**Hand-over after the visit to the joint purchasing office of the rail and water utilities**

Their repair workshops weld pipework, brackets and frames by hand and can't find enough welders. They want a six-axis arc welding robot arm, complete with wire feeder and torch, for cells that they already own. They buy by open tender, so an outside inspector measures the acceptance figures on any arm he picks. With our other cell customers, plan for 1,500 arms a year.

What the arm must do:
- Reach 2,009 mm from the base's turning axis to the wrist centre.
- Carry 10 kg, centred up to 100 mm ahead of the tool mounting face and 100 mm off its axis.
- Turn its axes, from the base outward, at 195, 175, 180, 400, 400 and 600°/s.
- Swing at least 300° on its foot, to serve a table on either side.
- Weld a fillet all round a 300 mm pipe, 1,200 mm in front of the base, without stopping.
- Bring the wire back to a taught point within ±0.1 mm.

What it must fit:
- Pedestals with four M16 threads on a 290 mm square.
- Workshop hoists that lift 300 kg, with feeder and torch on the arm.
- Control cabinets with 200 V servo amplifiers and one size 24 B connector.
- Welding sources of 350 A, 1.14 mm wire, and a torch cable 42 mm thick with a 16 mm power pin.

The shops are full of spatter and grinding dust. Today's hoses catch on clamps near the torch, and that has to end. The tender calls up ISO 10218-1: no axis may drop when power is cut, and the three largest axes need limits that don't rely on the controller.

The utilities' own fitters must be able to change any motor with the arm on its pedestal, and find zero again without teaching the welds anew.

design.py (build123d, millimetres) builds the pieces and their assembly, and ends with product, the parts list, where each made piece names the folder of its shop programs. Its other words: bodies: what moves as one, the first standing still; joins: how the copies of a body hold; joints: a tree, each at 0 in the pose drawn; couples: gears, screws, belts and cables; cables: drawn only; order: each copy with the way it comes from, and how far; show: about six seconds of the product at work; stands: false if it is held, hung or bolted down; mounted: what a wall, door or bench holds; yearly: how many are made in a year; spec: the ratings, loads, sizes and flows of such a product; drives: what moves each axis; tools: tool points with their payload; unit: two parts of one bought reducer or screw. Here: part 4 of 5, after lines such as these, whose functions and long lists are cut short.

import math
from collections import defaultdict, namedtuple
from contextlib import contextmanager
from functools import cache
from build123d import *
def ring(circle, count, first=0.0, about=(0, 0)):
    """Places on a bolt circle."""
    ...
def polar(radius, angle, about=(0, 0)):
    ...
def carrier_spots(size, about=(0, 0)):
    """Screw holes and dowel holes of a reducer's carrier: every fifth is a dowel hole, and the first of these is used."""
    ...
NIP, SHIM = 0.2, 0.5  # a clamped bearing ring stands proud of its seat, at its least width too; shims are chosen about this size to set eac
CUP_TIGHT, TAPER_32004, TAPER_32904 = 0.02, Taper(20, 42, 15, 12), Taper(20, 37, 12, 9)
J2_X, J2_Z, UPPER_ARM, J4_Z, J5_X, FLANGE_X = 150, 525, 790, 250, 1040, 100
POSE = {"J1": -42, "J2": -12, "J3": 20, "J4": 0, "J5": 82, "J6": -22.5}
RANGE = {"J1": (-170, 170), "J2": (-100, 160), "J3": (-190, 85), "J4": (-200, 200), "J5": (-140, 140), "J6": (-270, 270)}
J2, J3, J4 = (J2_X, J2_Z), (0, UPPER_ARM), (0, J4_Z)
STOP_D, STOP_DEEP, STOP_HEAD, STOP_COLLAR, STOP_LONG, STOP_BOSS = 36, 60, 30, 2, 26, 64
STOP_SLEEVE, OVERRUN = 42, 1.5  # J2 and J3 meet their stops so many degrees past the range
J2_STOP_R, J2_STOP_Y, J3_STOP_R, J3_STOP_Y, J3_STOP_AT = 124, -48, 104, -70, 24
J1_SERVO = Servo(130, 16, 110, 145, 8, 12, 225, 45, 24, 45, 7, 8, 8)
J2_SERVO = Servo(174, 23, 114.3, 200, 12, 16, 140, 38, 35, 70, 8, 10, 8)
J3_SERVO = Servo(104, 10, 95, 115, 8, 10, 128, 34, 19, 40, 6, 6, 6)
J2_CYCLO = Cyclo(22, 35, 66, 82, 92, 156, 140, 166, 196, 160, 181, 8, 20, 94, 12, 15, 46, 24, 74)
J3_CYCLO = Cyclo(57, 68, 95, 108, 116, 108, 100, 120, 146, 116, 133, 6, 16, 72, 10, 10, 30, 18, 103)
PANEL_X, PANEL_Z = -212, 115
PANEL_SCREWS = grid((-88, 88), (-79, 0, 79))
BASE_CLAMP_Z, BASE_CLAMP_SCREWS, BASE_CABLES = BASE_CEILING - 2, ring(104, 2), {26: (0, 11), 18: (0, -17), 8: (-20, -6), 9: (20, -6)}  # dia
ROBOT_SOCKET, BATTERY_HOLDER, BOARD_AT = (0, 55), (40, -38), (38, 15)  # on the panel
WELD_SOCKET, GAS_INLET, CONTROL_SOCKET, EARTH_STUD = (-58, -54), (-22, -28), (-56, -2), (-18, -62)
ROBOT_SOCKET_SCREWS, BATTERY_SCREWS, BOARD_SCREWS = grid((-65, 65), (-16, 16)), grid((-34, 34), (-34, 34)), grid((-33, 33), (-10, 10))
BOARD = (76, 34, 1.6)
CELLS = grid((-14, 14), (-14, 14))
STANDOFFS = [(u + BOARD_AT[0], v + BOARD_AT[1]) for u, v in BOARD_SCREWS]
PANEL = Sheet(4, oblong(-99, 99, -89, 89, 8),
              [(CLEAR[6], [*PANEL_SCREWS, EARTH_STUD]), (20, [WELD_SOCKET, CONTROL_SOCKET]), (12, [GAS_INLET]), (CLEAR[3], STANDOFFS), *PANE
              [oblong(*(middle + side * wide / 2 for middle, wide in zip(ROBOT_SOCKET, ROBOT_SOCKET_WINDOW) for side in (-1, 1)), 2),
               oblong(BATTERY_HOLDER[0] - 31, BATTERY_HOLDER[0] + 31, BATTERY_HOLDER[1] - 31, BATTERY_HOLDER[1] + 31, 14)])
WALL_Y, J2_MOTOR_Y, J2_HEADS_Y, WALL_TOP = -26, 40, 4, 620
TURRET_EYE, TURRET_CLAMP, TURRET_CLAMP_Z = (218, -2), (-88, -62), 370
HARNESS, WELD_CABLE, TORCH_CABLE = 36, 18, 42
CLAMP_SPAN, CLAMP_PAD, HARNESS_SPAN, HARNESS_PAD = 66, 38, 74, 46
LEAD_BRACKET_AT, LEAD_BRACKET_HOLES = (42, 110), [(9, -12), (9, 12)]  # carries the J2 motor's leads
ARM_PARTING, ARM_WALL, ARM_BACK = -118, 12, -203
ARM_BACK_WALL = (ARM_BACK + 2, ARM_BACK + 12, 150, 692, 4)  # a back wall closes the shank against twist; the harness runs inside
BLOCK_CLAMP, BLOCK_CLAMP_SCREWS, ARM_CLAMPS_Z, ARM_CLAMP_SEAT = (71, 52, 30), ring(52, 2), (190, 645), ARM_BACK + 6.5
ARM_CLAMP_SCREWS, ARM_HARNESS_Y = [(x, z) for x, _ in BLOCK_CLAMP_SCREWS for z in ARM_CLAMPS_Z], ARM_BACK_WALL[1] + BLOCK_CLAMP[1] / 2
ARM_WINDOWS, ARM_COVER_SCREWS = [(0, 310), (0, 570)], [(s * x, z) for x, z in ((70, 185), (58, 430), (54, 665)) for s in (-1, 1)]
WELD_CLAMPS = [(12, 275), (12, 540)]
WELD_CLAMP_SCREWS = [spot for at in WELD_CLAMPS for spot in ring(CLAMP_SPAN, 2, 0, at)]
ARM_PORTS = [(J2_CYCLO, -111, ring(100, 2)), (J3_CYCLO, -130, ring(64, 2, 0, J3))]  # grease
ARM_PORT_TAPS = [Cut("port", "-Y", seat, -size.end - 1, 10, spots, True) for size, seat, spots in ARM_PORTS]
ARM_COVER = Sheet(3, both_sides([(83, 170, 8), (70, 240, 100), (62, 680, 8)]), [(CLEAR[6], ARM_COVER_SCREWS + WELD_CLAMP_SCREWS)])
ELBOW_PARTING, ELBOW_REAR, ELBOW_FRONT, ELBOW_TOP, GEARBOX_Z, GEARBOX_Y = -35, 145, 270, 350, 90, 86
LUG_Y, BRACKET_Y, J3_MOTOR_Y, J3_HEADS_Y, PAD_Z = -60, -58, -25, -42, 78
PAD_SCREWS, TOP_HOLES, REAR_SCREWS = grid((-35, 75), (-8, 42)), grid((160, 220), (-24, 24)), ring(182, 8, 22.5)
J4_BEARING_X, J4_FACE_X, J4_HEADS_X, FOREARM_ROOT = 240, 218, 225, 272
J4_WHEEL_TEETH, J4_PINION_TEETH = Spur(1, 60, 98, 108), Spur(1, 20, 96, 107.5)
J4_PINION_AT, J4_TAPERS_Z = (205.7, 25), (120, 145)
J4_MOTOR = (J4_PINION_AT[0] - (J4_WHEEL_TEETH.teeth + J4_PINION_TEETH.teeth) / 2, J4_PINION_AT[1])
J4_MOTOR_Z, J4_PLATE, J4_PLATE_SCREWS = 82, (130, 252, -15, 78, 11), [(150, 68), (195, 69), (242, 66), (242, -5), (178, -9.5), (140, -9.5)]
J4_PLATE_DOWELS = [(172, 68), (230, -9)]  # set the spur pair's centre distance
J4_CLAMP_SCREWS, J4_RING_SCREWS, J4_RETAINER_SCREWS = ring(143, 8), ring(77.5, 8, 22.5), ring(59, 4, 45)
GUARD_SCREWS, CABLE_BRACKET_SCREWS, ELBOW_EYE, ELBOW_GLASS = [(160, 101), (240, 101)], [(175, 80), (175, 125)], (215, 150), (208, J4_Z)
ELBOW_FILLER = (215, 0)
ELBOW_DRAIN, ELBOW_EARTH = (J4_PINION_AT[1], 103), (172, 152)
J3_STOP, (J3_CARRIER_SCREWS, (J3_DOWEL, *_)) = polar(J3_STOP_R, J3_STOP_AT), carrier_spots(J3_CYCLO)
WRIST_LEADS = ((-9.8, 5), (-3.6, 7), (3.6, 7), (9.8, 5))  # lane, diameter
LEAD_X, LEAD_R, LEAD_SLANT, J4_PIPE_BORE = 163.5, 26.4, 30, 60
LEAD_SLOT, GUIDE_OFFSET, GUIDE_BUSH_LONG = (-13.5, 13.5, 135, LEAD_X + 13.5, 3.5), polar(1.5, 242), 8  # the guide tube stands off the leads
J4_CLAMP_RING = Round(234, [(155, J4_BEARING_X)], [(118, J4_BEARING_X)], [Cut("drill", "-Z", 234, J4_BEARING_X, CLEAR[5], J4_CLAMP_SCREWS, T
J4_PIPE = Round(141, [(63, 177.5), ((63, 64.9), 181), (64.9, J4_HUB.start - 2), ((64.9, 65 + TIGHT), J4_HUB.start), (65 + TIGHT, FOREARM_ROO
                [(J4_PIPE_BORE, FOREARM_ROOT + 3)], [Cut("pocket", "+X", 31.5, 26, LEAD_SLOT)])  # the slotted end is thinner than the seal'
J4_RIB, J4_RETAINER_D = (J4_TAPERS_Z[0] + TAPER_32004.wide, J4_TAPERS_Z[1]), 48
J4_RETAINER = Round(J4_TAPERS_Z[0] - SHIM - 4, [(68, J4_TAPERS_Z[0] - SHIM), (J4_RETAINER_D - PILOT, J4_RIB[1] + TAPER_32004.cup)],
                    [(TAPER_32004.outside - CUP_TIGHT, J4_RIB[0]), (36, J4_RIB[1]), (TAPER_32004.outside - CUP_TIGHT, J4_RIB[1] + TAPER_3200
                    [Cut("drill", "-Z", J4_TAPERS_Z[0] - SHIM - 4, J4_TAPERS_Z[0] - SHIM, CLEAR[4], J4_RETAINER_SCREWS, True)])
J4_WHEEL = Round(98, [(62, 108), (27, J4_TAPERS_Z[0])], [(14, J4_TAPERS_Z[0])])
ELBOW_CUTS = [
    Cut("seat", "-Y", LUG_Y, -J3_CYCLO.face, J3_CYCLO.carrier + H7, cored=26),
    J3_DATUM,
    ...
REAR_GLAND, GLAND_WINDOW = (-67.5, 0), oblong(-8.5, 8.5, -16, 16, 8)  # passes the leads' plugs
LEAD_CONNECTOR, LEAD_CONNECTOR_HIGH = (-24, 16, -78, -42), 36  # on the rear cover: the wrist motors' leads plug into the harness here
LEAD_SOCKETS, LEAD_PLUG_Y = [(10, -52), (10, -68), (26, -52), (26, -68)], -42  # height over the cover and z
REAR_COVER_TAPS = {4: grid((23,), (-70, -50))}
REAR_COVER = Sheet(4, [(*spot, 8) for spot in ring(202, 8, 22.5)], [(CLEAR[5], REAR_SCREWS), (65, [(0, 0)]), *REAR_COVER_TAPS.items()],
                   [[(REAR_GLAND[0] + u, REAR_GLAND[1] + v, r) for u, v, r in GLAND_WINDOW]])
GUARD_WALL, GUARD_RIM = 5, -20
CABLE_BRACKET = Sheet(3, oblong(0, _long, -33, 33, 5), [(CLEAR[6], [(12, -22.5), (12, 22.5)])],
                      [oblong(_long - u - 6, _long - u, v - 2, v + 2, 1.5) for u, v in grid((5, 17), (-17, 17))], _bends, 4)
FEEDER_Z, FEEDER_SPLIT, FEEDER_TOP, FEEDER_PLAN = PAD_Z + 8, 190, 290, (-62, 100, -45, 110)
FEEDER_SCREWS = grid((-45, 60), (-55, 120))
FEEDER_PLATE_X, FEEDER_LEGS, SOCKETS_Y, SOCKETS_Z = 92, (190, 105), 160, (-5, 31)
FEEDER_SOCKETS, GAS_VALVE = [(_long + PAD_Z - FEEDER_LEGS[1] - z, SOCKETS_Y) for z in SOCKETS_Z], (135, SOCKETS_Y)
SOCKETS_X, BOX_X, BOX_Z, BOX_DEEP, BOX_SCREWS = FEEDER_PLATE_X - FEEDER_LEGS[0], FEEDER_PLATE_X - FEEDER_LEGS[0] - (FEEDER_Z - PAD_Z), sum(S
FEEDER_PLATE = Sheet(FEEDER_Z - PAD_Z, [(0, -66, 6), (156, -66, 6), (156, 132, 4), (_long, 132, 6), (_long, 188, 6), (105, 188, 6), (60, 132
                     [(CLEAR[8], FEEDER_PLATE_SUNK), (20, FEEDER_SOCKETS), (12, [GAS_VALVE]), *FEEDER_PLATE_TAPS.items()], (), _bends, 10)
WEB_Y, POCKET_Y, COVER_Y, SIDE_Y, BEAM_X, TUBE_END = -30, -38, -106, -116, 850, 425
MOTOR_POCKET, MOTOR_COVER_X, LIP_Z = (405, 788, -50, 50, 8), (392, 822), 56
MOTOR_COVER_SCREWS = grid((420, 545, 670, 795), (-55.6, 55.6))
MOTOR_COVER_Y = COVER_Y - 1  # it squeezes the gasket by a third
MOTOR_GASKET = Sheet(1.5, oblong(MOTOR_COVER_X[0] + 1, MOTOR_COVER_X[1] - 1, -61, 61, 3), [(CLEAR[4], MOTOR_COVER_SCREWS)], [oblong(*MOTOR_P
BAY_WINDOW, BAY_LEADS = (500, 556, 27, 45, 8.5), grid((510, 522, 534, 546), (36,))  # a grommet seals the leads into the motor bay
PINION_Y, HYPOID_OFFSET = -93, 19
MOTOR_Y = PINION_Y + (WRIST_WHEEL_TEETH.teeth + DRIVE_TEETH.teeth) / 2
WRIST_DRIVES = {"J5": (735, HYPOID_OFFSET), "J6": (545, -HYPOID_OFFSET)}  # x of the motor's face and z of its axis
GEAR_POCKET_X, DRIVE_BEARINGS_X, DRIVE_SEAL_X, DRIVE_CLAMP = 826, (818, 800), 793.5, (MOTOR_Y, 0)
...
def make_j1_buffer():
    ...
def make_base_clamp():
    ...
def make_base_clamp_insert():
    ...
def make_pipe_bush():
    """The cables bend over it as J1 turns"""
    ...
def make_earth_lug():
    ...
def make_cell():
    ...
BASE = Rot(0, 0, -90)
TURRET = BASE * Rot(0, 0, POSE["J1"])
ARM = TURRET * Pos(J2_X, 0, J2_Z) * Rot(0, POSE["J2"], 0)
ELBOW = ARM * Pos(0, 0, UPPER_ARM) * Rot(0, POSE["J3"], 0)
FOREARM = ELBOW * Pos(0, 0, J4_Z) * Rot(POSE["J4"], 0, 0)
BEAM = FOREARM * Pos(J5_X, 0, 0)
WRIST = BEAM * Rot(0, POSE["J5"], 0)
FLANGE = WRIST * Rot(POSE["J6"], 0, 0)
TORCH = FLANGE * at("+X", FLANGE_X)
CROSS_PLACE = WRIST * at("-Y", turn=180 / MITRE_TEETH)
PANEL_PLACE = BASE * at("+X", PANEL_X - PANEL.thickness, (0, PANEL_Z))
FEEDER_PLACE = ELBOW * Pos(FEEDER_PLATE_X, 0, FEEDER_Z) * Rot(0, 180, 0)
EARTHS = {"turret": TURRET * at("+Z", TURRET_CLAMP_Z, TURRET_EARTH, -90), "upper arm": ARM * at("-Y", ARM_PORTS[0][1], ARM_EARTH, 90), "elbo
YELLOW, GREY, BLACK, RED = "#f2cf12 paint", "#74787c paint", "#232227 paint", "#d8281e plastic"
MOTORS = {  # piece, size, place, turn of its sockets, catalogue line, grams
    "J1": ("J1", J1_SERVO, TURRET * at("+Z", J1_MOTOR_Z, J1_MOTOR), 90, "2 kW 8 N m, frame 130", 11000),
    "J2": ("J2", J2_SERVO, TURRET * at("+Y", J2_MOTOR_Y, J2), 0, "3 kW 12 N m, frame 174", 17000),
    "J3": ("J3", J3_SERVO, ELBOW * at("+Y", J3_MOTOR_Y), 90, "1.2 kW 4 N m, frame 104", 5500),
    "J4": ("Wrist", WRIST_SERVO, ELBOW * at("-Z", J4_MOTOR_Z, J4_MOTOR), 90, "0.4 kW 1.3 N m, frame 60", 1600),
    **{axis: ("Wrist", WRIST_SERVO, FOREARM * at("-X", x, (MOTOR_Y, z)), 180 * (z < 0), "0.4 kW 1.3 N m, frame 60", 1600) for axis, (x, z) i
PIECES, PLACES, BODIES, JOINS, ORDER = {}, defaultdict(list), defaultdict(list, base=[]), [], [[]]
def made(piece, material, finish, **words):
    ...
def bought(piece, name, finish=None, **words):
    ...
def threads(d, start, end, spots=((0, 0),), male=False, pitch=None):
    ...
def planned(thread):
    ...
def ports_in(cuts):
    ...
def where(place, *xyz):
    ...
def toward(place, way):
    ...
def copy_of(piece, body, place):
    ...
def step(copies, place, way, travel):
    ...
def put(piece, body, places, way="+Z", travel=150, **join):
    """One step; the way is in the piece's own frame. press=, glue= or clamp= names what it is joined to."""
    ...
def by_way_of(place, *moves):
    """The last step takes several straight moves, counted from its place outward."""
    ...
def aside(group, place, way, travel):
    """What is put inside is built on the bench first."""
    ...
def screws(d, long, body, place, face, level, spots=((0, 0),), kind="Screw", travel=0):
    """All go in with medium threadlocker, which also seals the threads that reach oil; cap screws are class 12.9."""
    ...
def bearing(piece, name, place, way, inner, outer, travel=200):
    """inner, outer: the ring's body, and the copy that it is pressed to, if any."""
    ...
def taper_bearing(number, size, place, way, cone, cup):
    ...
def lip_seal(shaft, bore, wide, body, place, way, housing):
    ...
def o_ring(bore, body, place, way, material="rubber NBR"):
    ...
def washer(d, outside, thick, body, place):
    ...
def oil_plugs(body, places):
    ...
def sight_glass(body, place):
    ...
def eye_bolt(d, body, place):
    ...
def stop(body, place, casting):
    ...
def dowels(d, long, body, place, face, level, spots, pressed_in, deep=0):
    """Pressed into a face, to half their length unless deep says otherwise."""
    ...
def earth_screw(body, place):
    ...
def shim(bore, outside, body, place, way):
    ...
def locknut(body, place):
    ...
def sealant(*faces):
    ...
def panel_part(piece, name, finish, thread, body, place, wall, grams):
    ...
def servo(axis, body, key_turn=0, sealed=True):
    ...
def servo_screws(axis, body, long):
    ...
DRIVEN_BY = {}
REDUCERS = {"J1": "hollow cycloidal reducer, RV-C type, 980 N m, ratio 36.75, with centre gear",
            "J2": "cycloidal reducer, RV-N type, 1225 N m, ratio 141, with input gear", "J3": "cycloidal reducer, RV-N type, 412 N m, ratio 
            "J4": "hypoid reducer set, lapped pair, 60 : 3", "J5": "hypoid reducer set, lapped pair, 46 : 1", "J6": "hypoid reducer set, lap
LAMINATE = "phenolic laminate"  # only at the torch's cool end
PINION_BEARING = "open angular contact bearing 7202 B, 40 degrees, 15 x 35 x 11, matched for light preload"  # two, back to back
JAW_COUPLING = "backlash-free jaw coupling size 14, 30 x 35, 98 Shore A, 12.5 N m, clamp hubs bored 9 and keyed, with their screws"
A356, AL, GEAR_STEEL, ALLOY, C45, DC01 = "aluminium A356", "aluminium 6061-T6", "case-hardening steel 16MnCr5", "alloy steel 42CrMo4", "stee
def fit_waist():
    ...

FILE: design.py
def fit_panel():
    outside, wall = lambda spot: PANEL_PLACE * at("-Z", 0, spot), PANEL.thickness
    with aside("panel", BASE, "-X", 100):
        put(made("Connector panel", "mild steel S235", GREY), "base", PANEL_PLACE)
        put(bought("Robot socket", "heavy-duty bulkhead connector size 24 B, keyed: 12 poles of 40 A, 24 of 10 A, 25 for signals, and earth", "grey paint", grams=450), "base", outside(ROBOT_SOCKET))
        screws(4, 8, "base", outside(ROBOT_SOCKET), "+Z", 4, ROBOT_SOCKET_SCREWS)
        panel_part("Weld socket", "welding current panel socket 35-50, 400 A, insulated", "black plastic", 20, "base", outside(WELD_SOCKET), wall, 110)
        panel_part("Control socket", "round panel socket, 14 poles, keyed, 10 A", "zinc steel", 20, "base", outside(CONTROL_SOCKET), wall, 45)
        panel_part("Gas inlet", "bulkhead gas coupling M12", "brass", 12, "base", outside(GAS_INLET), wall, 30)
        washer(6, 12, 1.6, "base", outside(EARTH_STUD))
        screws(6, 12, "base", outside(EARTH_STUD), "+Z", 1.6)
        put(bought("Nut M6", "ISO4032 M6"), "base", PANEL_PLACE * Pos(*EARTH_STUD, wall), travel=20)
        holder = outside(BATTERY_HOLDER)
        put(bought("Battery holder", "panel battery holder for four C cells, 6 V", "black plastic", material="ABS", grams=90, threads=threads(4, 4, -8)), "base", holder)
        screws(4, 8, "base", holder, "+Z", 4, BATTERY_SCREWS)
        put(bought("Cell", "alkaline cell LR14 (C), 1.5 V", "steel", grams=68), "base", [holder * Pos(*spot, -46) for spot in CELLS])
        put(bought("Battery lid", "lid with contact springs for the battery holder", "black plastic", material="ABS", grams=20), "base", holder)
        screws(4, 12, "base", holder, "+Z", 8)
        put(bought("Spacer", "hexagon spacer M3 x 12, tapped through", "brass", threads=threads(3, 0, 12)), "base", [PANEL_PLACE * Pos(*spot, wall) for spot in STANDOFFS])
        screws(3, 8, "base", PANEL_PLACE, "-Z", 0, STANDOFFS)
        put(made("Battery board", "FR4", "green plastic"), "base", PANEL_PLACE * Pos(*BOARD_AT, wall + 12))
        screws(3, 8, "base", PANEL_PLACE, "+Z", wall + 12 + BOARD[2], STANDOFFS)
    screws(6, 12, "base", PANEL_PLACE, "-Z", 0, PANEL_SCREWS)


def fit_coaxial_motor(axis, size, body, frame, spot, heads_y, lengths):
    """The carrier is screwed on through the motor's seat; the motor with its input gear closes it."""
    screws(size.carrier_screw, lengths[0], body, frame, "+Y", heads_y, carrier_spots(size, spot)[0])
    with aside(f"{axis} motor", frame, "+Y", 200):
        servo(axis, body)
        put(bought(f"{axis} input gear", REDUCERS[axis], "steel"), f"{axis} rotor", frame * at("-Y", 0, spot))
        screws(MOTORS[axis][1].end_screw, lengths[1], f"{axis} rotor", frame, "-Y", -size.pinion_to, [spot])
    servo_screws(axis, body, lengths[2])


def fit_upper_arm():
    with aside("upper arm", ARM, "-Y", 150):
        put(made("Upper arm", "ductile iron", YELLOW, threads=ports_in(ARM_PORT_TAPS)), "upper arm", ARM)
        for axis, size, spot, body, carrier_place, grams, long in (("J2", J2_CYCLO, (0, 0), "turret", TURRET * at("-Y", 0, J2), (7800, 3900, 1500), 35),
                                                                   ("J3", J3_CYCLO, J3, "elbow", ELBOW * at("-Y"), (3200, 1850, 750), 25)):
            place = ARM * at("-Y", 0, spot)
            o_ring(size.pilot + 2, "upper arm", place * Pos(0, 0, size.flange_to - 0.75), "-Z")
            tapped = threads(size.carrier_screw, size.face, size.face + 24, carrier_spots(size)[0])
            step([copy_of(bought(f"{axis} reducer case", REDUCERS[axis], BLACK, grams=grams[0]), "upper arm", place),
                  copy_of(bought(f"{axis} reducer carrier", REDUCERS[axis], "blackened steel", grams=grams[1], threads=tapped), body, carrier_place),
                  copy_of(bought(f"{axis} reducer hold flange", REDUCERS[axis], "blackened steel", grams=grams[2]), body, carrier_place)], place, "-Z", 100)
            screws(size.screw, long, "upper arm", place, "-Z", size.flange_from, ring(size.circle, size.screws, 180 / size.screws))
            o_ring(size.carrier - 16, body, place * Pos(0, 0, size.face + 0.75), "-Z")
            # The pilot centres the carrier and the screws carry its torque by friction; one dowel, in a radial slot, clocks it
            dowels(size.carrier_screw, 2 * size.carrier_screw, body, carrier_place, "-Z", size.face, carrier_spots(size)[1][:1], f"{axis} reducer carrier-1")
    fit_coaxial_motor("J2", J2_CYCLO, "turret", TURRET, J2, J2_HEADS_Y, (45, 60, 35))
    oil_plugs("upper arm", [ARM * at("-Y", seat, spot) for _, seat, spots in ARM_PORTS for spot in spots])
    cover = ARM * at("-Y", ARM_BACK)
    earth_screw("upper arm", EARTHS["upper arm"])
    for z, end, out in zip(ARM_CLAMPS_Z, ARM_BACK_WALL[2:4], ("-Z", "+Z")):
        middle = ARM * at("+Y", ARM_HARNESS_Y, (0, z))
        with aside(f"block clamp at {z}", ARM, out, 100):
            for side in (0, 180):
                put(bought("Block clamp", "half of a two-screw hose clamp, bore 35, screws 52 apart", "black plastic", material="PA6"), "upper arm", middle * Rot(0, side, 0))
            put(bought("Clamp plate", "tapped plate for the hose clamp, 2 x M6", "zinc steel", material="steel", threads=threads(6, 0, 6, BLOCK_CLAMP_SCREWS)), "upper arm",
                middle * Pos(0, 0, BLOCK_CLAMP[1] / 2))
        by_way_of(ARM, (out, 70), ("-Y", 100))
        put(bought("Edge trim", "self-gripping rubber edge trim for a 10 mm wall, 76 long", "black rubber", material="rubber NBR"), "upper arm",
            ARM * at(out, end, (0, sum(ARM_BACK_WALL[:2]) / 2)), travel=30, press="Upper arm-1")
    screws(6, 65, "upper arm", ARM, "-Y", ARM_CLAMP_SEAT, ARM_CLAMP_SCREWS)
    put(made("Arm cover", DC01, YELLOW), "upper arm", cover)
    screws(6, 12, "upper arm", cover, "+Z", ARM_COVER.thickness, ARM_COVER_SCREWS)
    put(bought("Clamp pad", "self-adhesive slit rubber clamp insert 38 x 39 x 60, for an 18 mm cable", "black rubber", material="rubber NBR"), "upper arm",
        [cover * Pos(*spot, ARM_COVER.thickness) for spot in WELD_CLAMPS], glue="Arm cover-1")
    put(made("Weld cable clamp", DC01, "zinc steel"), "upper arm", [cover * Pos(x - CLAMP_SPAN / 2 - 8, z, ARM_COVER.thickness) for x, z in WELD_CLAMPS])
    screws(6, 16, "upper arm", cover, "+Z", ARM_COVER.thickness + 2, WELD_CLAMP_SCREWS)


def fit_wrist():
    across, along, spindle = WRIST * at("-Y"), WRIST * at("+X"), FLANGE * at("+X")
    put(made("Wrist body", A356, YELLOW, threads=ports_in(WRIST_CUTS)), "wrist", WRIST)
    dowels(4, 10, "wrist", WRIST, "-Y", WRIST_OUTER, [HUB_DOWEL], "Wrist body-1")
    oil_plugs("wrist", WRIST * at("+Z", WRIST_PLUG_Z, WRIST_PLUG))
    lip_seal(55, 63, 5, "wrist", along * Pos(0, 0, 24), "+Z", "Wrist body-1")
    with aside("flange", along, "+Z", 80):
        put(made("J6 housing", C45, "blackened steel"), "wrist", along)
        lip_seal(65, 77, 6, "wrist", along * at("-Z", 88), "-Z", "J6 housing-1")
        put(made("Tool flange", ALLOY, "blackened steel"), "flange", spindle)
        bearing("J6 bearing", "crossed roller bearing RA6008, 60 x 76 x 8", along * Pos(0, 0, J6_BEARING_X), "-Z", ["flange", "Tool flange-1"], ["wrist"])
        put(made("J6 plate", C45, "blackened steel"), "wrist", along, "-Z")
        put(made("Flange mitre gear", ALLOY, "steel"), "flange", spindle, "-Z", press="Tool flange-1")
        for face, side in SIDES[:2]:  # the fit centres the gear; these carry its torque in shear
            screws(4, 10, "flange", spindle, face, side * 35, [(0, MITRE_SCREW_X)], "Countersunk screw")
    screws(4, 30, "wrist", along, "+Z", 80, J6_SCREWS)
    screws(6, 10, "wrist", along, "+Y", 45, [J6_VENT])
    screws(4, 8, "wrist", WRIST, "+X", WRIST_FACE, WRIST_BLANKS)
    put(bought("Flange bush", "rubber cable grommet for a 50 mm bore", "black rubber", material="rubber NBR"), "flange", spindle * Pos(0, 0, TOOL_FLANGE.start), "-Z", 20, press="Tool flange-1")
    with aside("J5 hub", across, "+Z", 80):
        # The cups are pressed into the bare hub. The shaft goes through both cones last, with a tube under the far cone, so no roller takes the force
        cones, cups = ["cross shaft", "Cross shaft-1"], ["wrist", put(made("J5 hub", ALLOY, "blackened steel"), "wrist", across)]
        taper_bearing(32904, TAPER_32904, across * at("+Z", CROSS_CONES[0]), "-Z", cones, cups)
        put(made("Cross shaft spacer", C45, "steel"), "cross shaft", across)
        taper_bearing(32904, TAPER_32904, across * at("-Z", CROSS_CONES[1]), "-Z", cones, cups)
        shim(20, 26, "cross shaft", across * Pos(0, 0, CROSS_CONES[0] - SHIM), "-Z")
        put(made("Cross shaft", ALLOY, "steel"), "cross shaft", CROSS_PLACE, "-Z")
    for faces in (("J5 hub-1", "Wrist body-1"), ("J6 plate-1", "Wrist body-1"), ("J6 housing-1", "J6 plate-1")):
        sealant(*faces)
    screws(4, 20, "wrist", WRIST, "+Y", WRIST_INNER - 5, WRIST_SCREWS)
    screws(4, 12, "wrist", across, "+Z", 54, HUB_SCREWS, "Countersunk screw")

def fit_side_beam():
    head, across = BEAM * at("-Y"), WRIST * at("-Y")
    put(made("Side beam", A356, YELLOW), "forearm", BEAM)
    lip_seal(57, 72, 5, "forearm", head * Pos(0, 0, 0.2 - HEAD_Y), "-Z", "Side beam-1")
    bearing("J5 bearing", "crossed roller bearing RB5013, 50 x 80 x 13", head * Pos(0, 0, J5_BEARING_Y), "+Z", ["wrist", "J5 hub-1"], ["forearm"])
    put(made("J5 clamp ring", C45, "blackened steel"), "forearm", head)
    screws(4, 12, "forearm", head, "+Z", J5_CLAMP_END, J5_CLAMP_SCREWS, "Countersunk screw")
    with aside("wrist", head, "-Z", 100):
        fit_wrist()
    shim(50, 57, "wrist", across * Pos(0, 0, J5_BEARING_END), "+Z")
    put(bought("J5 ring gear", REDUCERS["J5"], "steel"), "wrist", across)
    screws(3, 12, "wrist", across, "+Z", J5_WEB, J5_RING_SCREWS, "Countersunk screw")
    put(bought("Spring pin 3x10", "spring pin ISO 8752 3 x 10", "blackened steel"), "wrist", [across * Pos(*spot, J5_WEB - 10) for spot in J5_RING_PINS], travel=16, press="J5 hub-1")
    shim(20, 26, "cross shaft", across * Pos(0, 0, CROSS_CONES[1]), "+Z")
    put(bought("J6 ring gear", REDUCERS["J6"], "steel", threads=threads(5, HYPOID_FACES["J6"], J5_WEB + 0.6, PULLER_THREADS)), "cross shaft", CROSS_PLACE, press="Cross shaft-1")
    washer(6, 22, 2, "cross shaft", across * Pos(0, 0, J6_RING_END))
    screws(6, 16, "cross shaft", across, "+Z", J6_RING_END + 2)
    for axis, (x, z) in WRIST_DRIVES.items():
        place, body = BEAM * at("+X", 0, (PINION_Y, z)), f"{axis} pinion"
        shim(28, PINION_BORE, "forearm", place * Pos(0, 0, PINION_SHOULDER_X), "-Z")
        with aside(body, place, "-Z", 220):
            nut_thread = threads(12, WRIST_WHEEL.start - J5_X + 1, WRIST_WHEEL.start - J5_X - 5.5, male=True, pitch=1)
            pinion = put(bought(f"{axis} hypoid pinion", REDUCERS[axis], "steel", threads=nut_thread), body, place)
            for along in PINION_PAIR_X:
                bearing("Bearing 7202", PINION_BEARING, place * Pos(0, 0, along), "-Z", [body, pinion], ["forearm"])
            put(made("Pinion spacer", C45, "steel"), body, place, "-Z", 180)
            bearing("Bearing 6902", "open ball bearing 6902, 15 x 28 x 7", place * Pos(0, 0, PINION_REAR_X), "-Z", [body, pinion], ["forearm"])
        shim(28, PINION_BORE, "forearm", place * Pos(0, 0, PINION_PAIR_X[1] - SHIM), "-Z")
        put(made("Pinion sleeve", AL, "aluminium"), "forearm", place, "-Z")
        put(bought("Key", "parallel key DIN 6885 A 5 x 5 x 14", "steel"), body, place, "+X", 20)
    put(made("Pinion retainer", C45, "steel"), "forearm", BEAM * at("+X", RETAINER_X[0]), "-Z")
    screws(5, 16, "forearm", BEAM, "-X", RETAINER_X[0], RETAINER_SCREWS)
    for axis, (x, z) in WRIST_DRIVES.items():
        place = FOREARM * at("+X", 0, (PINION_Y, z))
        put(made("Wrist wheel", GEAR_STEEL, "steel"), f"{axis} pinion", place, "-Z")
        locknut(f"{axis} pinion", place * at("-Z", WRIST_WHEEL.start))


def fit_wrist_motor(axis):
    (x, z), rotor = WRIST_DRIVES[axis], f"{axis} rotor"
    line, feet = FOREARM * at("+X", x, (MOTOR_Y, z)), [(x + u, z + v) for u, v in BRACKET_SCREWS]
    put(bought("Drive key", "parallel key DIN 6885 A 3 x 3 x 10", "steel"), rotor, line)
    by_way_of(FOREARM, ("+Y", 3), ("-X", 20), ("-Y", 100))
    driven = put(bought("Coupling", JAW_COUPLING, "aluminium", grams=20), rotor, line * at("-Z", COUPLING_X[1]), clamp=f"{axis} drive shaft-1")
    by_way_of(FOREARM, ("-X", 20), ("-Y", 100))
    dowels(4, 10, "forearm", FOREARM, "-Y", POCKET_Y, [(x + u, z + v) for u, v in BRACKET_DOWELS], "Forearm-1", 6.5)
    with aside(f"{axis} motor", FOREARM, "-Y", 120):
        servo(axis, "forearm", sealed=False)
        put(made("Motor bracket", AL, "aluminium"), "forearm", FOREARM * Pos(x, MOTOR_Y, z), "+X")
        servo_screws(axis, "forearm", 16)
        driving = put("Coupling", rotor, line * Pos(0, 0, COUPLING_X[0]), clamp=DRIVEN_BY[axis][1])
        spider = put(bought("Coupling spider", JAW_COUPLING, RED, material="TPU"), rotor, line * Pos(0, 0, sum(COUPLING_X) / 2), press=driving)
    by_way_of(FOREARM, ("-X", MOTOR_SLIDE), ("-Y", 120))
    JOINS.append([spider, driven, "press"])
    washer(5, 10, 2, "forearm", [FOREARM * at("-Y", POCKET_Y - BRACKET[2], spot) for spot in feet])
    screws(5, 20, "forearm", FOREARM, "-Y", POCKET_Y - BRACKET[2] - 2, feet)


def fit_forearm():
    put(made("Forearm", A356, YELLOW, threads=ports_in(FOREARM_PORT)), "forearm", FOREARM)
    for axis, (x, z) in WRIST_DRIVES.items():
        line, rotor = FOREARM * at("+X", 0, (MOTOR_Y, z)), f"{axis} rotor"
        lip_seal(10, 19, 5, "forearm", line * Pos(0, 0, DRIVE_SEAL_X), "+Z", "Forearm-1")
        with aside(f"{axis} drive shaft", line, "+Z", 300):
            shaft = put(made(f"{axis} drive shaft", ALLOY, "steel"), rotor, line)
            put(made("Drive pinion", GEAR_STEEL, "steel"), rotor, line, press=shaft)
            put(bought("Spring pin", "spring pin ISO 8752 3 x 14", "blackened steel"), rotor, line * at("+X", -DRIVE_PIN_LONG / 2, (0, DRIVE_PIN_X)), press=shaft)
            bearing("Bearing 6000", "BEARING 6000", line * Pos(0, 0, DRIVE_BEARINGS_X[0]), "-Z", [rotor, shaft], ["forearm"], 260)
            put(made("Drive shaft spacer", C45, "steel"), rotor, line, "-Z", 260)
            bearing("Bearing 6900", "BEARING 6900", line * Pos(0, 0, DRIVE_BEARINGS_X[1]), "-Z", [rotor, shaft], ["forearm"], 260)
    washer(5, 15, 2, "forearm", FOREARM * at("+X", GEAR_POCKET_X, DRIVE_CLAMP))
    screws(5, 12, "forearm", FOREARM, "+X", GEAR_POCKET_X + 2, [DRIVE_CLAMP])
    put(bought("Dowel", "ISO2338 6x16"), "forearm", [FOREARM * at("+X", BEAM_X - 8, spot) for spot in BEAM_DOWELS], press="Forearm-1")
    with aside("side beam", FOREARM, "+X", 80):
        fit_side_beam()
    sealant("Side beam-1", "Forearm-1")
    put(bought("Washer 8x16", "hardened washer ISO 7089, 8.4 x 16 x 1.6, 300 HV", "blackened steel", material="steel"), "forearm", [FOREARM * at("+X", BEAM_X + BEAM_FLANGE, spot) for spot in BEAM_SCREWS])
    by_way_of(FOREARM, ("+X", 5), ("+Y", 150))
    screws(8, 35, "forearm", FOREARM, "+X", BEAM_X + BEAM_FLANGE + 1.6, BEAM_SCREWS)
    by_way_of(FOREARM, ("+X", 38), ("+Y", 150))
    washer(6, 11, 1.6, "forearm", [FOREARM * at("-X", BAY_SCREW_X, spot) for spot in BAY_SCREWS])
    by_way_of(FOREARM, ("-X", 5), ("-Y", 40))
    screws(6, 80, "forearm", FOREARM, "-X", BAY_SCREW_X - 1.6, BAY_SCREWS)
    by_way_of(FOREARM, ("-X", 90), ("-Y", 40))
    put(bought("Bay grommet", "split cable grommet for two 5 and two 7 mm leads, 7 mm wall, IP65", "black rubber", material="rubber NBR"), "forearm", FOREARM, "-Y", 100, press="Forearm-1")
    for axis in WRIST_DRIVES:
        fit_wrist_motor(axis)


def fit_elbow():
    bore, spindle, shaft = ELBOW * at("+X", 0, J4), FOREARM * at("+X"), ELBOW * at("+Z", 0, J4_PINION_AT)
    pinion, motor = shaft * Rot(0, 0, 180 / J4_WHEEL_TEETH.teeth), ELBOW * at("+Z", 0, J4_MOTOR)
    put(made("Elbow housing", A356, YELLOW, threads=ports_in(ELBOW_CUTS)), "elbow", ELBOW)
    bearing("J4 bearing", "crossed roller bearing RB9016, 90 x 130 x 16", bore * Pos(0, 0, J4_BEARING_X), "-Z", ["forearm", "J4 hub-1"], ["elbow"])
    put(made("J4 clamp ring", C45, "blackened steel"), "elbow", bore, "-Z")
    screws(5, 16, "elbow", bore, "-Z", J4_CLAMP_RING.start, J4_CLAMP_SCREWS)
    lip_seal(100, 120, 8, "elbow", bore * at("-Z", ELBOW_FRONT - 1), "-Z", "Elbow housing-1")
    put(made("J4 hub", ALLOY, "blackened steel"), "forearm", spindle)
    put(made("J4 cable pipe", C45, "blackened steel"), "forearm", spindle, press="J4 hub-1")
    shim(90, 100, "forearm", spindle * Pos(0, 0, J4_BEARING_X - SHIM), "-Z")
    put(bought("J4 ring gear", REDUCERS["J4"], "steel"), "forearm", spindle, "-Z")
    with aside("forearm", spindle, "+Z", 80):
        fit_forearm()
    screws(6, 65, "forearm", spindle, "-Z", J4_HEADS_X, J4_RING_SCREWS)
    shim(J4_RETAINER_D, 54, "elbow", shaft * Pos(0, 0, J4_TAPERS_Z[0] - SHIM), "-Z")
    with aside("J4 pinion", shaft, "-Z", 280):
        cones = ["J4 pinion", put(bought("J4 hypoid pinion", REDUCERS["J4"], "steel", threads=threads(12, 99, 92, male=True, pitch=1)), "J4 pinion", pinion)]
        taper_bearing(32004, TAPER_32004, shaft * at("-Z", J4_RIB[1] + TAPER_32004.wide), "+Z", cones, ["elbow", "J4 retainer-1"])
        put(made("J4 spacer", C45, "steel"), "J4 pinion", shaft, "-Z")
        put(made("J4 retainer", C45, "blackened steel"), "elbow", shaft, "-Z")
        taper_bearing(32004, TAPER_32004, shaft * at("+Z", J4_TAPERS_Z[0]), "-Z", cones, ["elbow", "J4 retainer-1"])
    screws(4, 12, "elbow", shaft, "-Z", J4_RETAINER.start, J4_RETAINER_SCREWS)
    put(made("J4 wheel", GEAR_STEEL, "steel"), "J4 pinion", pinion, "-Z")
    locknut("J4 pinion", pinion * at("-Z", J4_WHEEL.start))
    dowels(5, 12, "elbow", ELBOW, "-Z", GEARBOX_Z, J4_PLATE_DOWELS, "Elbow housing-1")
    put(made("J4 motor plate", AL, BLACK), "elbow", ELBOW, "-Z")
    screws(5, 20, "elbow", ELBOW, "-Z", J4_MOTOR_Z, J4_PLATE_SCREWS)
    with aside("J4 motor", ELBOW, "-Z", 180):
        servo("J4", "elbow")
        put(made("J4 motor pinion", GEAR_STEEL, "steel"), "J4 rotor", motor)
        washer(3, 14, 1.5, "J4 rotor", motor * Pos(0, 0, J4_PINION_TEETH.end))
        screws(3, 8, "J4 rotor", motor, "+Z", J4_PINION_TEETH.end + 1.5)
    servo_screws("J4", "elbow", 16)
    with aside("cable drum", bore, "-Z", 80):
        put(made("Cable drum", AL, "aluminium"), "elbow", bore)
        o_ring(157, "elbow", bore * Pos(0, 0, 187.65), "+Z")
        lip_seal(65, 80, 8, "elbow", bore * Pos(0, 0, 178), "-Z", "Cable drum-1")
    put(bought("Lead grip", "split cable grommet for two 5 and two 7 mm leads, slanting", "black rubber", material="rubber NBR"), "forearm", spindle, "-Z", 60, press="J4 cable pipe-1")
    rear = bore * Pos(0, 0, ELBOW_REAR - REAR_COVER.thickness)
    put(made("Rear cover", "aluminium 5052-H32", YELLOW), "elbow", rear, "-Z")
    screws(5, 16, "elbow", rear, "-Z", 0, REAR_SCREWS)
    put(bought("Grommet", "split cable grommet for two 5 and two 7 mm leads, with strain relief", "black rubber", material="rubber NBR"), "elbow", rear * at("-Z", 0, REAR_GLAND), press="Rear cover-1")
    put(bought("Lead connector", "junction block IP65 with two 7-pole power and two 8-pole signal connectors", "black plastic", grams=140), "elbow", rear, "-Z", 60)
    screws(4, 8, "elbow", rear, "-Z", -4, REAR_COVER_TAPS[4])
    with aside("guide tube", spindle, "-Z", 180):
        tube = put(made("Guide tube", "acetal (POM)", "black plastic"), "forearm", spindle * Pos(*GUIDE_OFFSET))
        for piece, name, x, way in (("Guide bush", "slit rubber spacer ring 48 x 60 x 12", FOREARM_ROOT - 10, "+Z"), ("Cable bush", "rubber cable grommet for a 60 mm bore", J4_PIPE.start, "-Z")):
            bush = put(bought(piece, name, "black rubber", material="rubber NBR"), "forearm", spindle * Pos(0, 0, x), way, 60, press=tube)
            JOINS.append([bush, "J4 cable pipe-1", "press"])
    sight_glass("elbow", ELBOW * at("+Y", 93, ELBOW_GLASS))
    oil_plugs("elbow", ELBOW * at("+X", 258, ELBOW_DRAIN))
    oil_plugs("elbow", ELBOW * at("+Z", ELBOW_TOP - 3, ELBOW_FILLER))
    sealant("J4 motor plate-1", "Elbow housing-1")
    sealant("J4 hub-1", "Forearm-1")
    stop("elbow", ELBOW * at("-Y", J3_STOP_Y, J3_STOP), "Elbow housing-1")
    earth_screw("elbow", EARTHS["elbow"])


def fit_covers():
    head = BEAM * at("-Y")
    put(made("Motor guard", A356, YELLOW), "elbow", ELBOW, "+Y")
    screws(5, 12, "elbow", ELBOW, "+Y", GEARBOX_Y + GUARD_WALL, GUARD_SCREWS)
    (x, low), (x, high) = CABLE_BRACKET_SCREWS
    put(made("Cable bracket", DC01, YELLOW), "elbow", ELBOW * at("-Y", BRACKET_Y, (x - 12, (low + high) / 2)))
    screws(6, 16, "elbow", ELBOW, "-Y", BRACKET_Y - CABLE_BRACKET.thickness, CABLE_BRACKET_SCREWS)
    eye_bolt(8, "elbow", ELBOW * at("-Y", BRACKET_Y, ELBOW_EYE, 90))
    put(made("Motor cover gasket", "foam", "black rubber"), "forearm", FOREARM * at("-Y", (COVER_Y + MOTOR_COVER_Y + MOTOR_GASKET.thickness) / 2))  # closed-cell neoprene
    put(made("Motor cover", A356, YELLOW), "forearm", FOREARM, "-Y")
    screws(4, 12, "forearm", FOREARM, "-Y", COVER_Y - 4, MOTOR_COVER_SCREWS)
    put(made("Gear cover", AL, YELLOW, threads=ports_in(GEAR_COVER.cuts)), "forearm", head)
    sealant("Gear cover-1", "Side beam-1")
    screws(4, 10, "forearm", head, "+Z", 4 - COVER_Y, GEAR_COVER_SCREWS)
    oil_plugs("forearm", [head * Pos(*spot, -SIDE_Y - 3) for spot in GEAR_COVER_PLUGS])
    sight_glass("forearm", head * Pos(*SIGHT_GLASS, -SIDE_Y - 4))
    screws(4, 8, "forearm", BEAM, "-Y", SIDE_Y + 4, BEAM_BLANKS)
    under = -LIP_Z - CONDUIT_COVER.thickness
    put(made("Conduit cover", "aluminium 5052-H32", YELLOW), "forearm",
        [FOREARM * at("+Z", under, (x + CONDUIT_COVER_LONG, WEB_Y + 1), 90) for x in CONDUIT_COVERS_X], "+X")
    for face, level in (("+Z", -under), ("-Z", under)):
        screws(4, 10, "forearm", FOREARM, face, level, [(x + u, WEB_Y + 9) for x in CONDUIT_COVERS_X for u in CONDUIT_SCREWS])


def fit_welding_gear():
    put(made("Feeder plate", "mild steel S235", BLACK), "elbow", FEEDER_PLACE, "-Z", 40)
    screws(8, 25, "elbow", ELBOW, "+Z", FEEDER_Z, PAD_SCREWS, "Countersunk screw")
    for z in SOCKETS_Z:
        place = ELBOW * at("+X", SOCKETS_X, (SOCKETS_Y, z))
        panel_part("Control socket", "round panel socket, 14 poles, keyed, 10 A", "zinc steel", 20, "elbow", place, FEEDER_PLATE.thickness, 45)
    box = ELBOW * at("-X", BOX_X, (SOCKETS_Y, BOX_Z))
    put(bought("Junction box", "terminal hood IP65, 50 x 76 x 33, with its seal and an M12 cable gland", "black plastic", material="ABS", grams=45), "elbow", box, travel=40)
    screws(4, 40, "elbow", box, "+Z", BOX_DEEP, BOX_SCREWS)
    panel_part("Gas valve", "gas solenoid valve 24 V 6 W, with its plug", "#3f7f8c plastic", 12, "elbow", FEEDER_PLACE * at("-Z", 0, GAS_VALVE), FEEDER_PLATE.thickness, 180)
    feeder = "robotic wire feeder, four rolls, 40 V DC 150 W"
    step([copy_of(bought("Feeder drive", feeder, "#3a3a42 plastic", grams=5400), "elbow", ELBOW), copy_of(bought("Feeder hood", feeder, "#b5141b plastic", grams=500), "elbow", ELBOW)],
         ELBOW, "+Z", 300)
    screws(6, 16, "elbow", ELBOW, "+Z", FEEDER_Z + 9, FEEDER_SCREWS)
    with aside("torch adapter", TORCH, "+Z", 60):
        put(made("Torch adapter", AL, "#4a4a52 paint"), "flange", TORCH)
        dowels(4, 10, "flange", TORCH, "-Z", 0, TOOL_DOWEL, "Torch adapter-1")
    screws(4, 16, "flange", TORCH, "+Z", 10, TOOL_SCREWS)
    with aside("torch mount", TORCH, "+Z", 60):
        put(made("Torch mount", AL, "aluminium"), "flange", TORCH)
        put(made("Torch insulator", LAMINATE, "#8a4a42 plastic"), "flange", TORCH)
        dowels(TORCH_KEY, 20, "flange", TORCH, "-Y", -37.5, [(0, TORCH_KEY_Z)], "Torch mount-1", 20)
        put(made("Holder shell", AL, "aluminium"), "flange", TORCH, glue="Torch insulator-1")
        with aside("holder", TORCH, "+Z", 150):
            put(made("Neck holder", "brass C360", "nickel", threads=planned(HOLDER_THREAD)), "flange", TORCH)
            o_ring(NECK_D, "flange", TORCH * Pos(0, 0, sum(NECK_SEAL[1:]) / 2), "+Z", "rubber FKM")
            dowels(TORCH_KEY, 10, "flange", TORCH, "+Y", TORCH_KEY_R, [(0, TORCH_KEY_Z)], "Neck holder-1", 10)
        put(made("Torch washer", LAMINATE, "#8a4a42 plastic"), "flange", TORCH, "-Z")
        put(bought("Holder nut", "thin nut ISO 8675 M24 x 1.5", "brass", threads=threads(24, 0, 12, pitch=1.5)), "flange", TORCH * at("-Z", TORCH_WASHER.start))
        put(made("Pin clamp", "brass C360", "brass"), "flange", TORCH, "-Z")
        put(bought("Power pin", "power pin of the 350 A through-arm torch cable, 16 mm, with its gas seal", "brass", material="brass"), "flange", TORCH, "-Z", clamp="Neck holder-1")
        screws(8, 10, "flange", TORCH, "+Y", 20, [(0, CABLE_SCREW_Z)], "Set screw", 40)
        put(bought("Blanking plug", "rubber blanking plug for a 14 mm hole", "black rubber", material="rubber NBR"), "flange", TORCH * at("+Y", 37.5, (0, CABLE_SCREW_Z)), travel=20, press="Torch mount-1")
    for face, side in SIDES:
        screws(5, 12, "flange", TORCH, face, side * 38.5, [(0, MOUNT_SCREW_Z)], "Countersunk screw")
    with aside("neck", TORCH, "+Z", 100):
        tip = TORCH * NECK_TIP
        conductor = put(made("Torch neck", "copper", "nickel", set=True), "flange", TORCH, clamp="Neck holder-1")
        sleeving = put(bought("Neck insulation", "silicone and glass sleeving 18 x 1.5, 250 C", "white rubber", material="silicone"), "flange", TORCH, press=conductor)
        ORDER[-1][-1] = {"put": [sleeving], "along": conductor}
        put(made("Neck jacket", "stainless steel 304", "stainless steel", set=True), "flange", TORCH, travel=200, press=sleeving)
        put(made("Neck collar", LAMINATE, "#8a4a42 plastic"), "flange", TORCH, "-Z", glue="Neck jacket-1")
        put(bought("Nozzle sleeve", "MIG nozzle insulator M24 x 1, glass and silicone laminate, 350 A", "#3a2c28 plastic", grams=18, threads=planned(SLEEVE_THREAD)), "flange", tip)
        put(bought("Gas diffuser", "MIG gas diffuser M14 to M6", "brass", threads=threads(DIFFUSER_THREAD, 3, -16, male=True) + threads(6, 32, 20)), "flange", tip)
        put(bought("Contact tip", "MIG contact tip M6 for 1.14 mm wire", "copper", threads=threads(6, 32, 24, male=True)), "flange", tip)
        put(made("Gas nozzle", "copper", "nickel", threads=planned(NOZZLE_THREAD)), "flange", tip)
    screws(4, 16, "flange", TORCH, "+Y", PINCH_SEAT, [PINCH_SCREW], travel=40)


fit_waist()
fit_panel()
fit_upper_arm()
with aside("elbow", ELBOW, "+Y", 200):
    fit_elbow()
washer(10, 20, 2, "elbow", [ELBOW * at("+Y", J3_HEADS_Y, spot) for spot in J3_CARRIER_SCREWS])
fit_coaxial_motor("J3", J3_CYCLO, "elbow", ELBOW, (0, 0), J3_HEADS_Y + 2, (35, 50, 25))
fit_covers()
fit_welding_gear()


# ================================================================ cables and joints
FRAMES = {"base": BASE, "turret": TURRET, "upper arm": ARM, "elbow": ELBOW, "forearm": FOREARM, "wrist": WRIST, "flange": FLANGE}


def on(body, *points):
    """Points of a cable's way in that link's frame: (x, y, z), and the way that it runs where this is fixed."""
    return [(body, where(FRAMES[body], *p[:3]), toward(FRAMES[body], p[3]) if len(p) > 3 else None) for p in points]


def socket_of(axis, body, which):
    size, place, sockets = MOTORS[axis][1:4]
    return [(body, where(place * Rot(0, 0, sockets), *servo_plugs(size)[which]), toward(place * Rot(0, 0, sockets), "-Y"))]


def cable(d, finish, *runs):
    points = [p for run in runs for p in run]
    spots = [Vector(*p[1]) for p in points]
    ways = [((b - p).normalized() if b != p else Vector()) + ((p - a).normalized() if a != p else Vector()) for a, p, b in zip([spots[0], *spots], spots, [*spots[1:], spots[-1]])]
    return {"d": d, "finish": finish, "through": [[body, spot, fixed or [round(v, 4) for v in way.normalized()]] for (body, spot, fixed), way in zip(points, ways)]}


def motor_leads(axis, body, d, *points):
    return [cable(size, "black rubber", on(body, *points), socket_of(axis, body, which)) for which, size in enumerate((d, 5))]


def hinge(name, parent, child, frame, origin, way):
    travel = {"range": [end - POSE[name] for end in RANGE[name]]} if name in RANGE else {}
    return {"name": name, "type": "hinge", "on": parent, "moves": child, "at": where(frame, *origin), "axis": toward(frame, way), **travel}


def on_panel(spot, inward):
    return PANEL_X - PANEL.thickness + inward, spot[0], PANEL_Z + spot[1], "+X"


def in_base_clamp(d):
    return [(*BASE_CABLES[d], z, "+Z") for z in (BASE_CLAMP_Z - 20, BASE_CLAMP_Z + 20)]


def wrist_lead(number, axis, which, *points):
    """From its plug through the rear cover, in 3.4 loose turns round the J4 pipe (about 220 degrees each way), and along the guide tube to its motor."""
    (lane, d), (high, plug_z), (bay_x, bay_z), (y, z) = WRIST_LEADS[number], LEAD_SOCKETS[number], BAY_LEADS[number], REAR_GLAND
    x, bend, cover = LEAD_X + lane, 26 - lane, ELBOW_REAR - REAR_COVER.thickness
    heading = lambda angle: (0, *polar(1, angle + 90))
    turns = [(x, *polar(-y - 0.8 - 0.88 * k, 225 + 45 * k, J4), heading(225 + 45 * k)) for k in range(1, 27)]
    first, straight, midway = 180 + math.degrees(23 / -y), polar(LEAD_R, LEAD_SLANT + math.degrees(bend / LEAD_R)), LEAD_SLANT + math.degrees(0.7 * bend / LEAD_R)
    return cable(d, "black rubber",
                 on("elbow", (cover - high, LEAD_PLUG_Y, J4_Z + plug_z, "-Y"), (cover - 32 - lane, y - 12 + (plug_z + 60) / 2, J4_Z - 30, "+Z"), (cover - 1.5, y, J4_Z + z + lane, "+X"),
                    (x, *polar(-y, first, J4), heading(first)), *turns),
                 on("forearm", (x, *polar(24, LEAD_SLANT - 90, polar(LEAD_R, LEAD_SLANT)), heading(LEAD_SLANT)), (x, *polar(LEAD_R, LEAD_SLANT), heading(LEAD_SLANT)),
                    (x + 0.3 * bend, *polar(LEAD_R, midway), (1, *heading(midway)[1:])), (x + bend, *straight, "+X"), (310, *straight, "+X"),
                    *((along, 3 + lane, bay_z, "+X") for along in (TUBE_END, bay_x - 30 - lane)),
                    *((bay_x, level, bay_z, "-Y") for level in (WEB_Y + 2, POCKET_Y - 1)), *points),
                 socket_of(axis, "forearm", which))


def earth_wire(body, *points):
    return cable(4, "green rubber", on(body, *points), [(body, where(EARTHS[body], 7.5, 0, 16), toward(EARTHS[body], "-Z"))])


SLEEVE, CONDUIT = "#8f8c88 rubber", "#2b2f36 rubber"
TURRET_HARNESS, HARNESS_END = (TURRET_CLAMP[1], TURRET_CLAMP_Z + HARNESS_PAD / 2), (185, -64, 102)
TIE = [(209, 0), (205, 17), (185, 19), (166, 0), (185, -19), (205, -17), (209, -1)]
LEAD_TIE = [(170, 398), (180, 408), (180, 414), (169, 422), (158, 414), (158, 408), (169, 398)]

CABLES = [
    cable(26, CONDUIT, on("base", on_panel(ROBOT_SOCKET, 20), (-85, 8, 135, "+X"), *in_base_clamp(26)), on("turret", (-7, 8, 385, "+Z"), (0, 5, 470, "+Z"))),
    cable(WELD_CABLE, CONDUIT, on("base", on_panel(WELD_SOCKET, 16), (-60, -50, 85), *in_base_clamp(WELD_CABLE)), on("turret", (11, -13, 385, "+Z"), (6, -6, 470, "+Z"))),
    cable(8, "blue rubber", on("base", on_panel(GAS_INLET, 16), (-80, -22, 108), (-28, -18, 160), *in_base_clamp(8)), on("turret", (-11, -18, 385, "+Z"), (-6, -10, 470, "+Z"))),
    cable(9, CONDUIT, on("base", on_panel(CONTROL_SOCKET, 16), (-110, -50, 113), (-10, 0, 120), *in_base_clamp(9)), on("turret", (19, 9, 385, "+Z"), (12, 6, 470, "+Z"))),
    cable(3, "red rubber", on("base", on_panel((30, -20), 50), (-150, 24, 108), (-165, 14, 132), (-192, 12, 132, "-X"))),
    cable(3, "black rubber", on("base", on_panel((38, -20), 50), (-146, 30, 106), (-162, 16, 127), (-192, 12, 129, "-X"))),
    cable(6, "grey rubber", on("base", on_panel((56, 11), 23), (-160, 50, 148, "+Z"), (-196, 44, 170, "-X"))),
    cable(4, "green rubber", on("base", on_panel(EARTH_STUD, 10.4), (-165, -36, 100, "+Z"), (-196, -50, 170, "-X"))),
    earth_wire("turret", (-160, -58, 402, (0, 1, 1)), (-142, -38, 410)),
    earth_wire("upper arm", (0, -176, 120, (1, 0, -0.5))),
    earth_wire("elbow", (178, -100, 116, (-0.3, 0, 1))),
    cable(48, CONDUIT, on("turret", (0, 0, 430, "+Z"), (0, 30, 688, "+Z"), (-130, 24, 820, "-X"), (-260, 8, 688, "-Z"), (-258, -22, 524, (0, -0.3, -1)), (-125, *TURRET_HARNESS, "+X"))),
    cable(HARNESS, SLEEVE, on("turret", (-125, *TURRET_HARNESS, "+X"), (-78, *TURRET_HARNESS, "+X"), (-26, -84, 401, (1, -0.9, 0)), (10, -150, 392, (0.2, -1, -0.15)), (24, -222, 376, (0.2, -1, 0)), (70, -300, 462)),
          on("upper arm", (0, -212, 78), *((0, ARM_HARNESS_Y, z + side * BLOCK_CLAMP[2] / 2, "+Z") for z, side in zip(ARM_CLAMPS_Z, (-1, 1))), (0, -184, 718, (0, -0.7, 1)), (0, -262, 756, "-Y"), (35, -360, 745)),
          on("elbow", (150, -335, 20), (180, -215, 88), (HARNESS_END[0], -124, HARNESS_END[2], "+Y"), (*HARNESS_END, "+Y"))),
    cable(WELD_CABLE, "#5c4a48 rubber", on("turret", (70, -300, 462, "+Z")),
          on("upper arm", (12, -242, 130), (12, -225, 235, "+Z"), (12, -225, 590, "+Z"), (0, -275, 742, (0, -1, 1)))),
    *(cable(2.5, "black plastic", on("elbow", *((x, y, 102.5 + z) for x, z in TIE))) for y in (-115, -103)),  # ties hold the harness to its bracket
    cable(11, "grey rubber", on("elbow", (FEEDER_PLAN[0] - 22, 0, J4_Z, "-X"), (-370, 10, -40, "-Z")), on("base", (-290, 300, 330, "-Z"), (-480, 500, 6, (-1, 1, 0)))),
    cable(1.14, "copper", [("flange", where(TORCH * NECK_TIP, 0, 0, z), None) for z in (24, 79)]),  # the wire; its liner through the neck is part of the torch cable
    *motor_leads("J1", "turret", 10, (-252, -12, 535, (0, 1, 1))),
    *(cable(d, "black rubber", on("turret", (0, 14, 440, "+Y"), (-16, y - 52, 416), (30, y, z, "+X"), (46, y, z, "+X"), last), socket_of("J2", "turret", which))
      for which, (d, y, z, last) in enumerate(((12, 166, 406, (113, 149, 367, (1, -0.1, 0))), (5, 175, 409.5, (128, 195, 400, (1, 0.2, 0)))))),
    cable(2.5, "black plastic", on("turret", *((LEAD_BRACKET_AT[0], y, z) for y, z in LEAD_TIE))),  # ties both under their bracket
    *motor_leads("J3", "elbow", 8, (170, -72, 102, "-X"), (125, -76, 128), (116, -30, 150, "+Y"), (116, 100, 140), (60, 150, 62), (-45, 148, 56), (-100, 112, 42), (-110, 90, 14)),
    *motor_leads("J4", "elbow", 6, (172, -74, 92, "-Z"), (160, -68, 0), (130, -42, -40), (98, -5, -30)),
    cable(WELD_CABLE, CONDUIT, on("elbow", (176, -80, 112, (-1, 0, 0.5)), (105, -82, 148), (35, -46, 150, (-1, 1, 0)))),
    cable(8, "blue rubber", on("elbow", (172, -72, 112, "-X"), (128, -70, 142), (109, -20, 161, "+Y"), (112, 70, 161), (80, 150, 120), (-17, 160, FEEDER_Z + 9, "-X"))),
    cable(8, "blue rubber", on("elbow", (-69, 160, FEEDER_Z + 9, "-X"), (-112, 120, 120), (-62, 75, 150, "+X"))),
    cable(9, CONDUIT, on("elbow", (170, -72, 108, "-X"), (60, -70, 128), (-70, -70, 118), (-150, 20, 20), (-140, 125, -55), (-72, SOCKETS_Y, -76, "+X"), (-32, SOCKETS_Y, -40, "+Z"),
                         (SOCKETS_X + 24, SOCKETS_Y, SOCKETS_Z[0], "-X"))),  # control cable
    cable(4, "grey rubber", on("elbow", (BOX_X - 8, SOCKETS_Y + 5, SOCKETS_Z[0], "-X"), (BOX_X - 24, SOCKETS_Y + 7, BOX_Z, "+Z"), (BOX_X - 8, SOCKETS_Y + 5, SOCKETS_Z[1], "+X"))),  # socket to socket
    cable(7, "grey rubber", on("elbow", (SOCKETS_X + 24, SOCKETS_Y, SOCKETS_Z[1], "+X"), (15, 174, 55), (30, 176, 115), (8, FEEDER_PLAN[3] + 22, 142, "-Y"))),  # feeder's motor and tachometer
    cable(5, "grey rubber", on("elbow", (BOX_X - 8, SOCKETS_Y - 2, SOCKETS_Z[0] + 6, "-X"), *((BOX_X - BOX_DEEP - out, SOCKETS_Y, BOX_Z, "-X") for out in (-2, 10)), (-200, SOCKETS_Y + 10, 70, "+Z"),
                               (FEEDER_PLATE_X - GAS_VALVE[0] - 36, SOCKETS_Y, FEEDER_Z + 38, "+X"))),  # both cores of the gas valve
    cable(14, "black rubber", on("elbow", (174, -100, 106, (-1, 0.3, 0.2)), (129, -52, 126, (-0.15, 1, 0.2)), (127, sum(LEAD_CONNECTOR[:2]) / 2, J4_Z + LEAD_CONNECTOR[2] - 10, "+Z"))),
    wrist_lead(0, "J6", 1, (486, -66, 28, (-1, -0.15, 0)), (454, -64, 33, (-1, 0.4, 0))),
    wrist_lead(1, "J6", 0, (517, -78, 30, (-0.3, -1, 0)), (486, -101, 36, (-1, 0, 0.2)), (459, -76, 44, "+Y")),
    wrist_lead(2, "J5", 0, (566, -84, 32, (1, -0.5, -0.3)), (609, -100, -20, "-Z"), (629, -91, -44, (1, 0.45, 0))),
    wrist_lead(3, "J5", 1, (572, -70, 35, (1, -0.5, -0.3)), (597, -89, -16, "-Z"), (611, -85, -33, (1, 0.3, 0))),
    cable(TORCH_CABLE, CONDUIT, on("elbow", (FEEDER_PLAN[1] + 22, 0, J4_Z, "+X")), on("forearm", (300, 0, 0, "+X"), (780, 8, 5, "+X"), (945, 6, 52)),
          on("wrist", (20, 0, 0, "+X")), on("flange", (FLANGE_X + POWER_PIN.start, 0, 0, "+X")))]


# J1 to J6 for a fillet weld all round a 300 mm pipe that stands 1,200 in front of the base, 420 high
APPROACH, RETREAT = (14, 18, 7, -12, 77, -132), (14, 18, 7, -12, 77, 228)
SEAM = [(13, 18, 13, -12, 70, -132), (2, 28, 1, -2, 77, -97), (-9, 24, 6, 9, 74, -62), (-17, 7, 26, 17, 62, -25),
        (-14, -15, 47, 17, 50, 26), (4, -24, 54, -5, 45, 108), (17, -6, 40, -19, 54, 178), (13, 18, 13, -12, 70, 228)]


def move_to(angles, seconds, **words):
    return {"move": {axis: angle - POSE[axis] for axis, angle in zip(POSE, angles)}, "seconds": seconds, **words}


def copies(piece, shape):
    return [place * shape for place in PLACES[piece]]


if __name__ == "__main__":
    assembly = Compound(children=[
        *copies("Base", make_base()),  # Base
        *copies("J1 cable pipe", make_j1_cable_pipe()),  # J1 cable pipe
        *copies("O-ring 82x2", make_o_ring(82)),  # O-ring 82x2
        *copies("O-ring 8x2", make_o_ring(8)),  # O-ring 8x2
        *copies("J1 stop", make_j1_stop()),  # J1 stop
        *copies("J1 buffer", make_j1_buffer()),  # J1 buffer
        *copies("Stop post", make_stop_post()),  # Stop post
        *copies("Turret", make_turret()),  # Turret
        *copies("Lip seal 70x90", make_lip_seal(70, 90, 7)),  # Lip seal 70x90
        *copies("J1 centre gear", make_j1_centre_gear()),  # J1 centre gear
        *copies("J1 wheel", make_j1_wheel()),  # J1 wheel
        *copies("Screw M5x25", make_screw(5, 25)),  # Screw M5x25
        *copies("Bearing 6816 inner ring", make_bearing_ring(80, 100, 10, outer=False)),  # Bearing 6816 inner ring
        *copies("Bearing 6816 outer ring", make_bearing_ring(80, 100, 10, outer=True)),  # Bearing 6816 outer ring
        *copies("O-ring 206x2", make_o_ring(206)),  # O-ring 206x2
        *copies("J1 reducer carrier", make_j1_carrier()),  # J1 reducer carrier
        *copies("J1 reducer case", make_j1_case()),  # J1 reducer case
        *copies("Screw M8x45", make_screw(8, 45)),  # Screw M8x45
        *copies("Screw M12x40", make_screw(12, 40)),  # Screw M12x40
        *copies("Base clamp", make_base_clamp()),  # Base clamp
        *copies("Base clamp insert", make_base_clamp_insert()),  # Base clamp insert
        *copies("Pipe bush", make_pipe_bush()),  # Pipe bush
        *copies("J1 motor stator", make_servo_stator(J1_SERVO)),  # J1 motor stator
        *copies("J1 brake", make_servo_brake(J1_SERVO)),  # J1 brake
        *copies("J1 encoder", make_servo_encoder(J1_SERVO)),  # J1 encoder
        *copies("J1 encoder board", make_encoder_board(J1_SERVO)),  # J1 encoder board
        *copies("J1 motor rotor", make_servo_rotor(J1_SERVO)),  # J1 motor rotor
        *copies("O-ring 111x2", make_o_ring(111)),  # O-ring 111x2
        *copies("J1 pinion", make_j1_pinion()),  # J1 pinion
        *copies("Washer 8x32", make_ring(9, 32, 3)),  # Washer 8x32
        *copies("Screw M8x20", make_screw(8, 20)),  # Screw M8x20
        *copies("Screw M8x25", make_screw(8, 25)),  # Screw M8x25
        *copies("Stop sleeve", make_ring(STOP_HEAD + 0.05, STOP_SLEEVE, STOP_LONG - STOP_COLLAR)),  # Stop sleeve
        *copies("Eye bolt M10", make_eye_bolt(10)),  # Eye bolt M10
        *copies("Plug", make_plug()),  # Plug
        *copies("Harness pad", make_clamp_pad(HARNESS_PAD, 30, HARNESS - 1)),  # Harness pad
        *copies("Harness clamp", make_harness_clamp()),  # Harness clamp
        *copies("Screw M6x10", make_screw(6, 10)),  # Screw M6x10
        *copies("Lead bracket", make_lead_bracket()),  # Lead bracket
        *copies("Earth lug", make_earth_lug()),  # Earth lug
        *copies("Screw M5x8", make_screw(5, 8)),  # Screw M5x8
        *copies("Connector panel", make_connector_panel()),  # Connector panel
        *copies("Robot socket", make_robot_socket()),  # Robot socket
        *copies("Screw M4x8", make_screw(4, 8)),  # Screw M4x8
        *copies("Weld socket", make_panel_socket(20, 30, 26)),  # Weld socket
        *copies("Panel nut M20", make_nut(20, 24, 4)),  # Panel nut M20
        *copies("Control socket", make_panel_socket(20, 24, 24)),  # Control socket
        *copies("Gas inlet", make_panel_socket(12, 17, 24)),  # Gas inlet
        *copies("Panel nut M12", make_nut(12, 16, 4)),  # Panel nut M12
        *copies("Washer 6x12", make_ring(6.6, 12, 1.6)),  # Washer 6x12
        *copies("Screw M6x12", make_screw(6, 12)),  # Screw M6x12
        *copies("Nut M6", make_nut(6, 10, 5.2)),  # Nut M6
        *copies("Battery holder", make_battery_holder()),  # Battery holder
        *copies("Cell", make_cell()),  # Cell
        *copies("Battery lid", make_battery_lid()),  # Battery lid
        *copies("Screw M4x12", make_screw(4, 12)),  # Screw M4x12
        *copies("Spacer", make_nut(3, 5.5, 12)),  # Spacer
        *copies("Screw M3x8", make_screw(3, 8)),  # Screw M3x8
        *copies("Battery board", make_battery_board()),  # Battery board
        *copies("Upper arm", make_upper_arm()),  # Upper arm
        *copies("O-ring 162x2", make_o_ring(162)),  # O-ring 162x2
        *copies("J2 reducer case", make_reducer_case(J2_CYCLO)),  # J2 reducer case
        *copies("J2 reducer carrier", make_reducer_carrier(J2_CYCLO, J2_SERVO, J2_MOTOR_Y)),  # J2 reducer carrier
        *copies("J2 reducer hold flange", make_reducer_hold_flange(J2_CYCLO)),  # J2 reducer hold flange
        *copies("Screw M8x35", make_screw(8, 35)),  # Screw M8x35
        *copies("O-ring 140x2", make_o_ring(140)),  # O-ring 140x2
        *copies("O-ring 118x2", make_o_ring(118)),  # O-ring 118x2
        *copies("J3 reducer case", make_reducer_case(J3_CYCLO)),  # J3 reducer case
        *copies("J3 reducer carrier", make_reducer_carrier(J3_CYCLO, J3_SERVO, J3_MOTOR_Y)),  # J3 reducer carrier
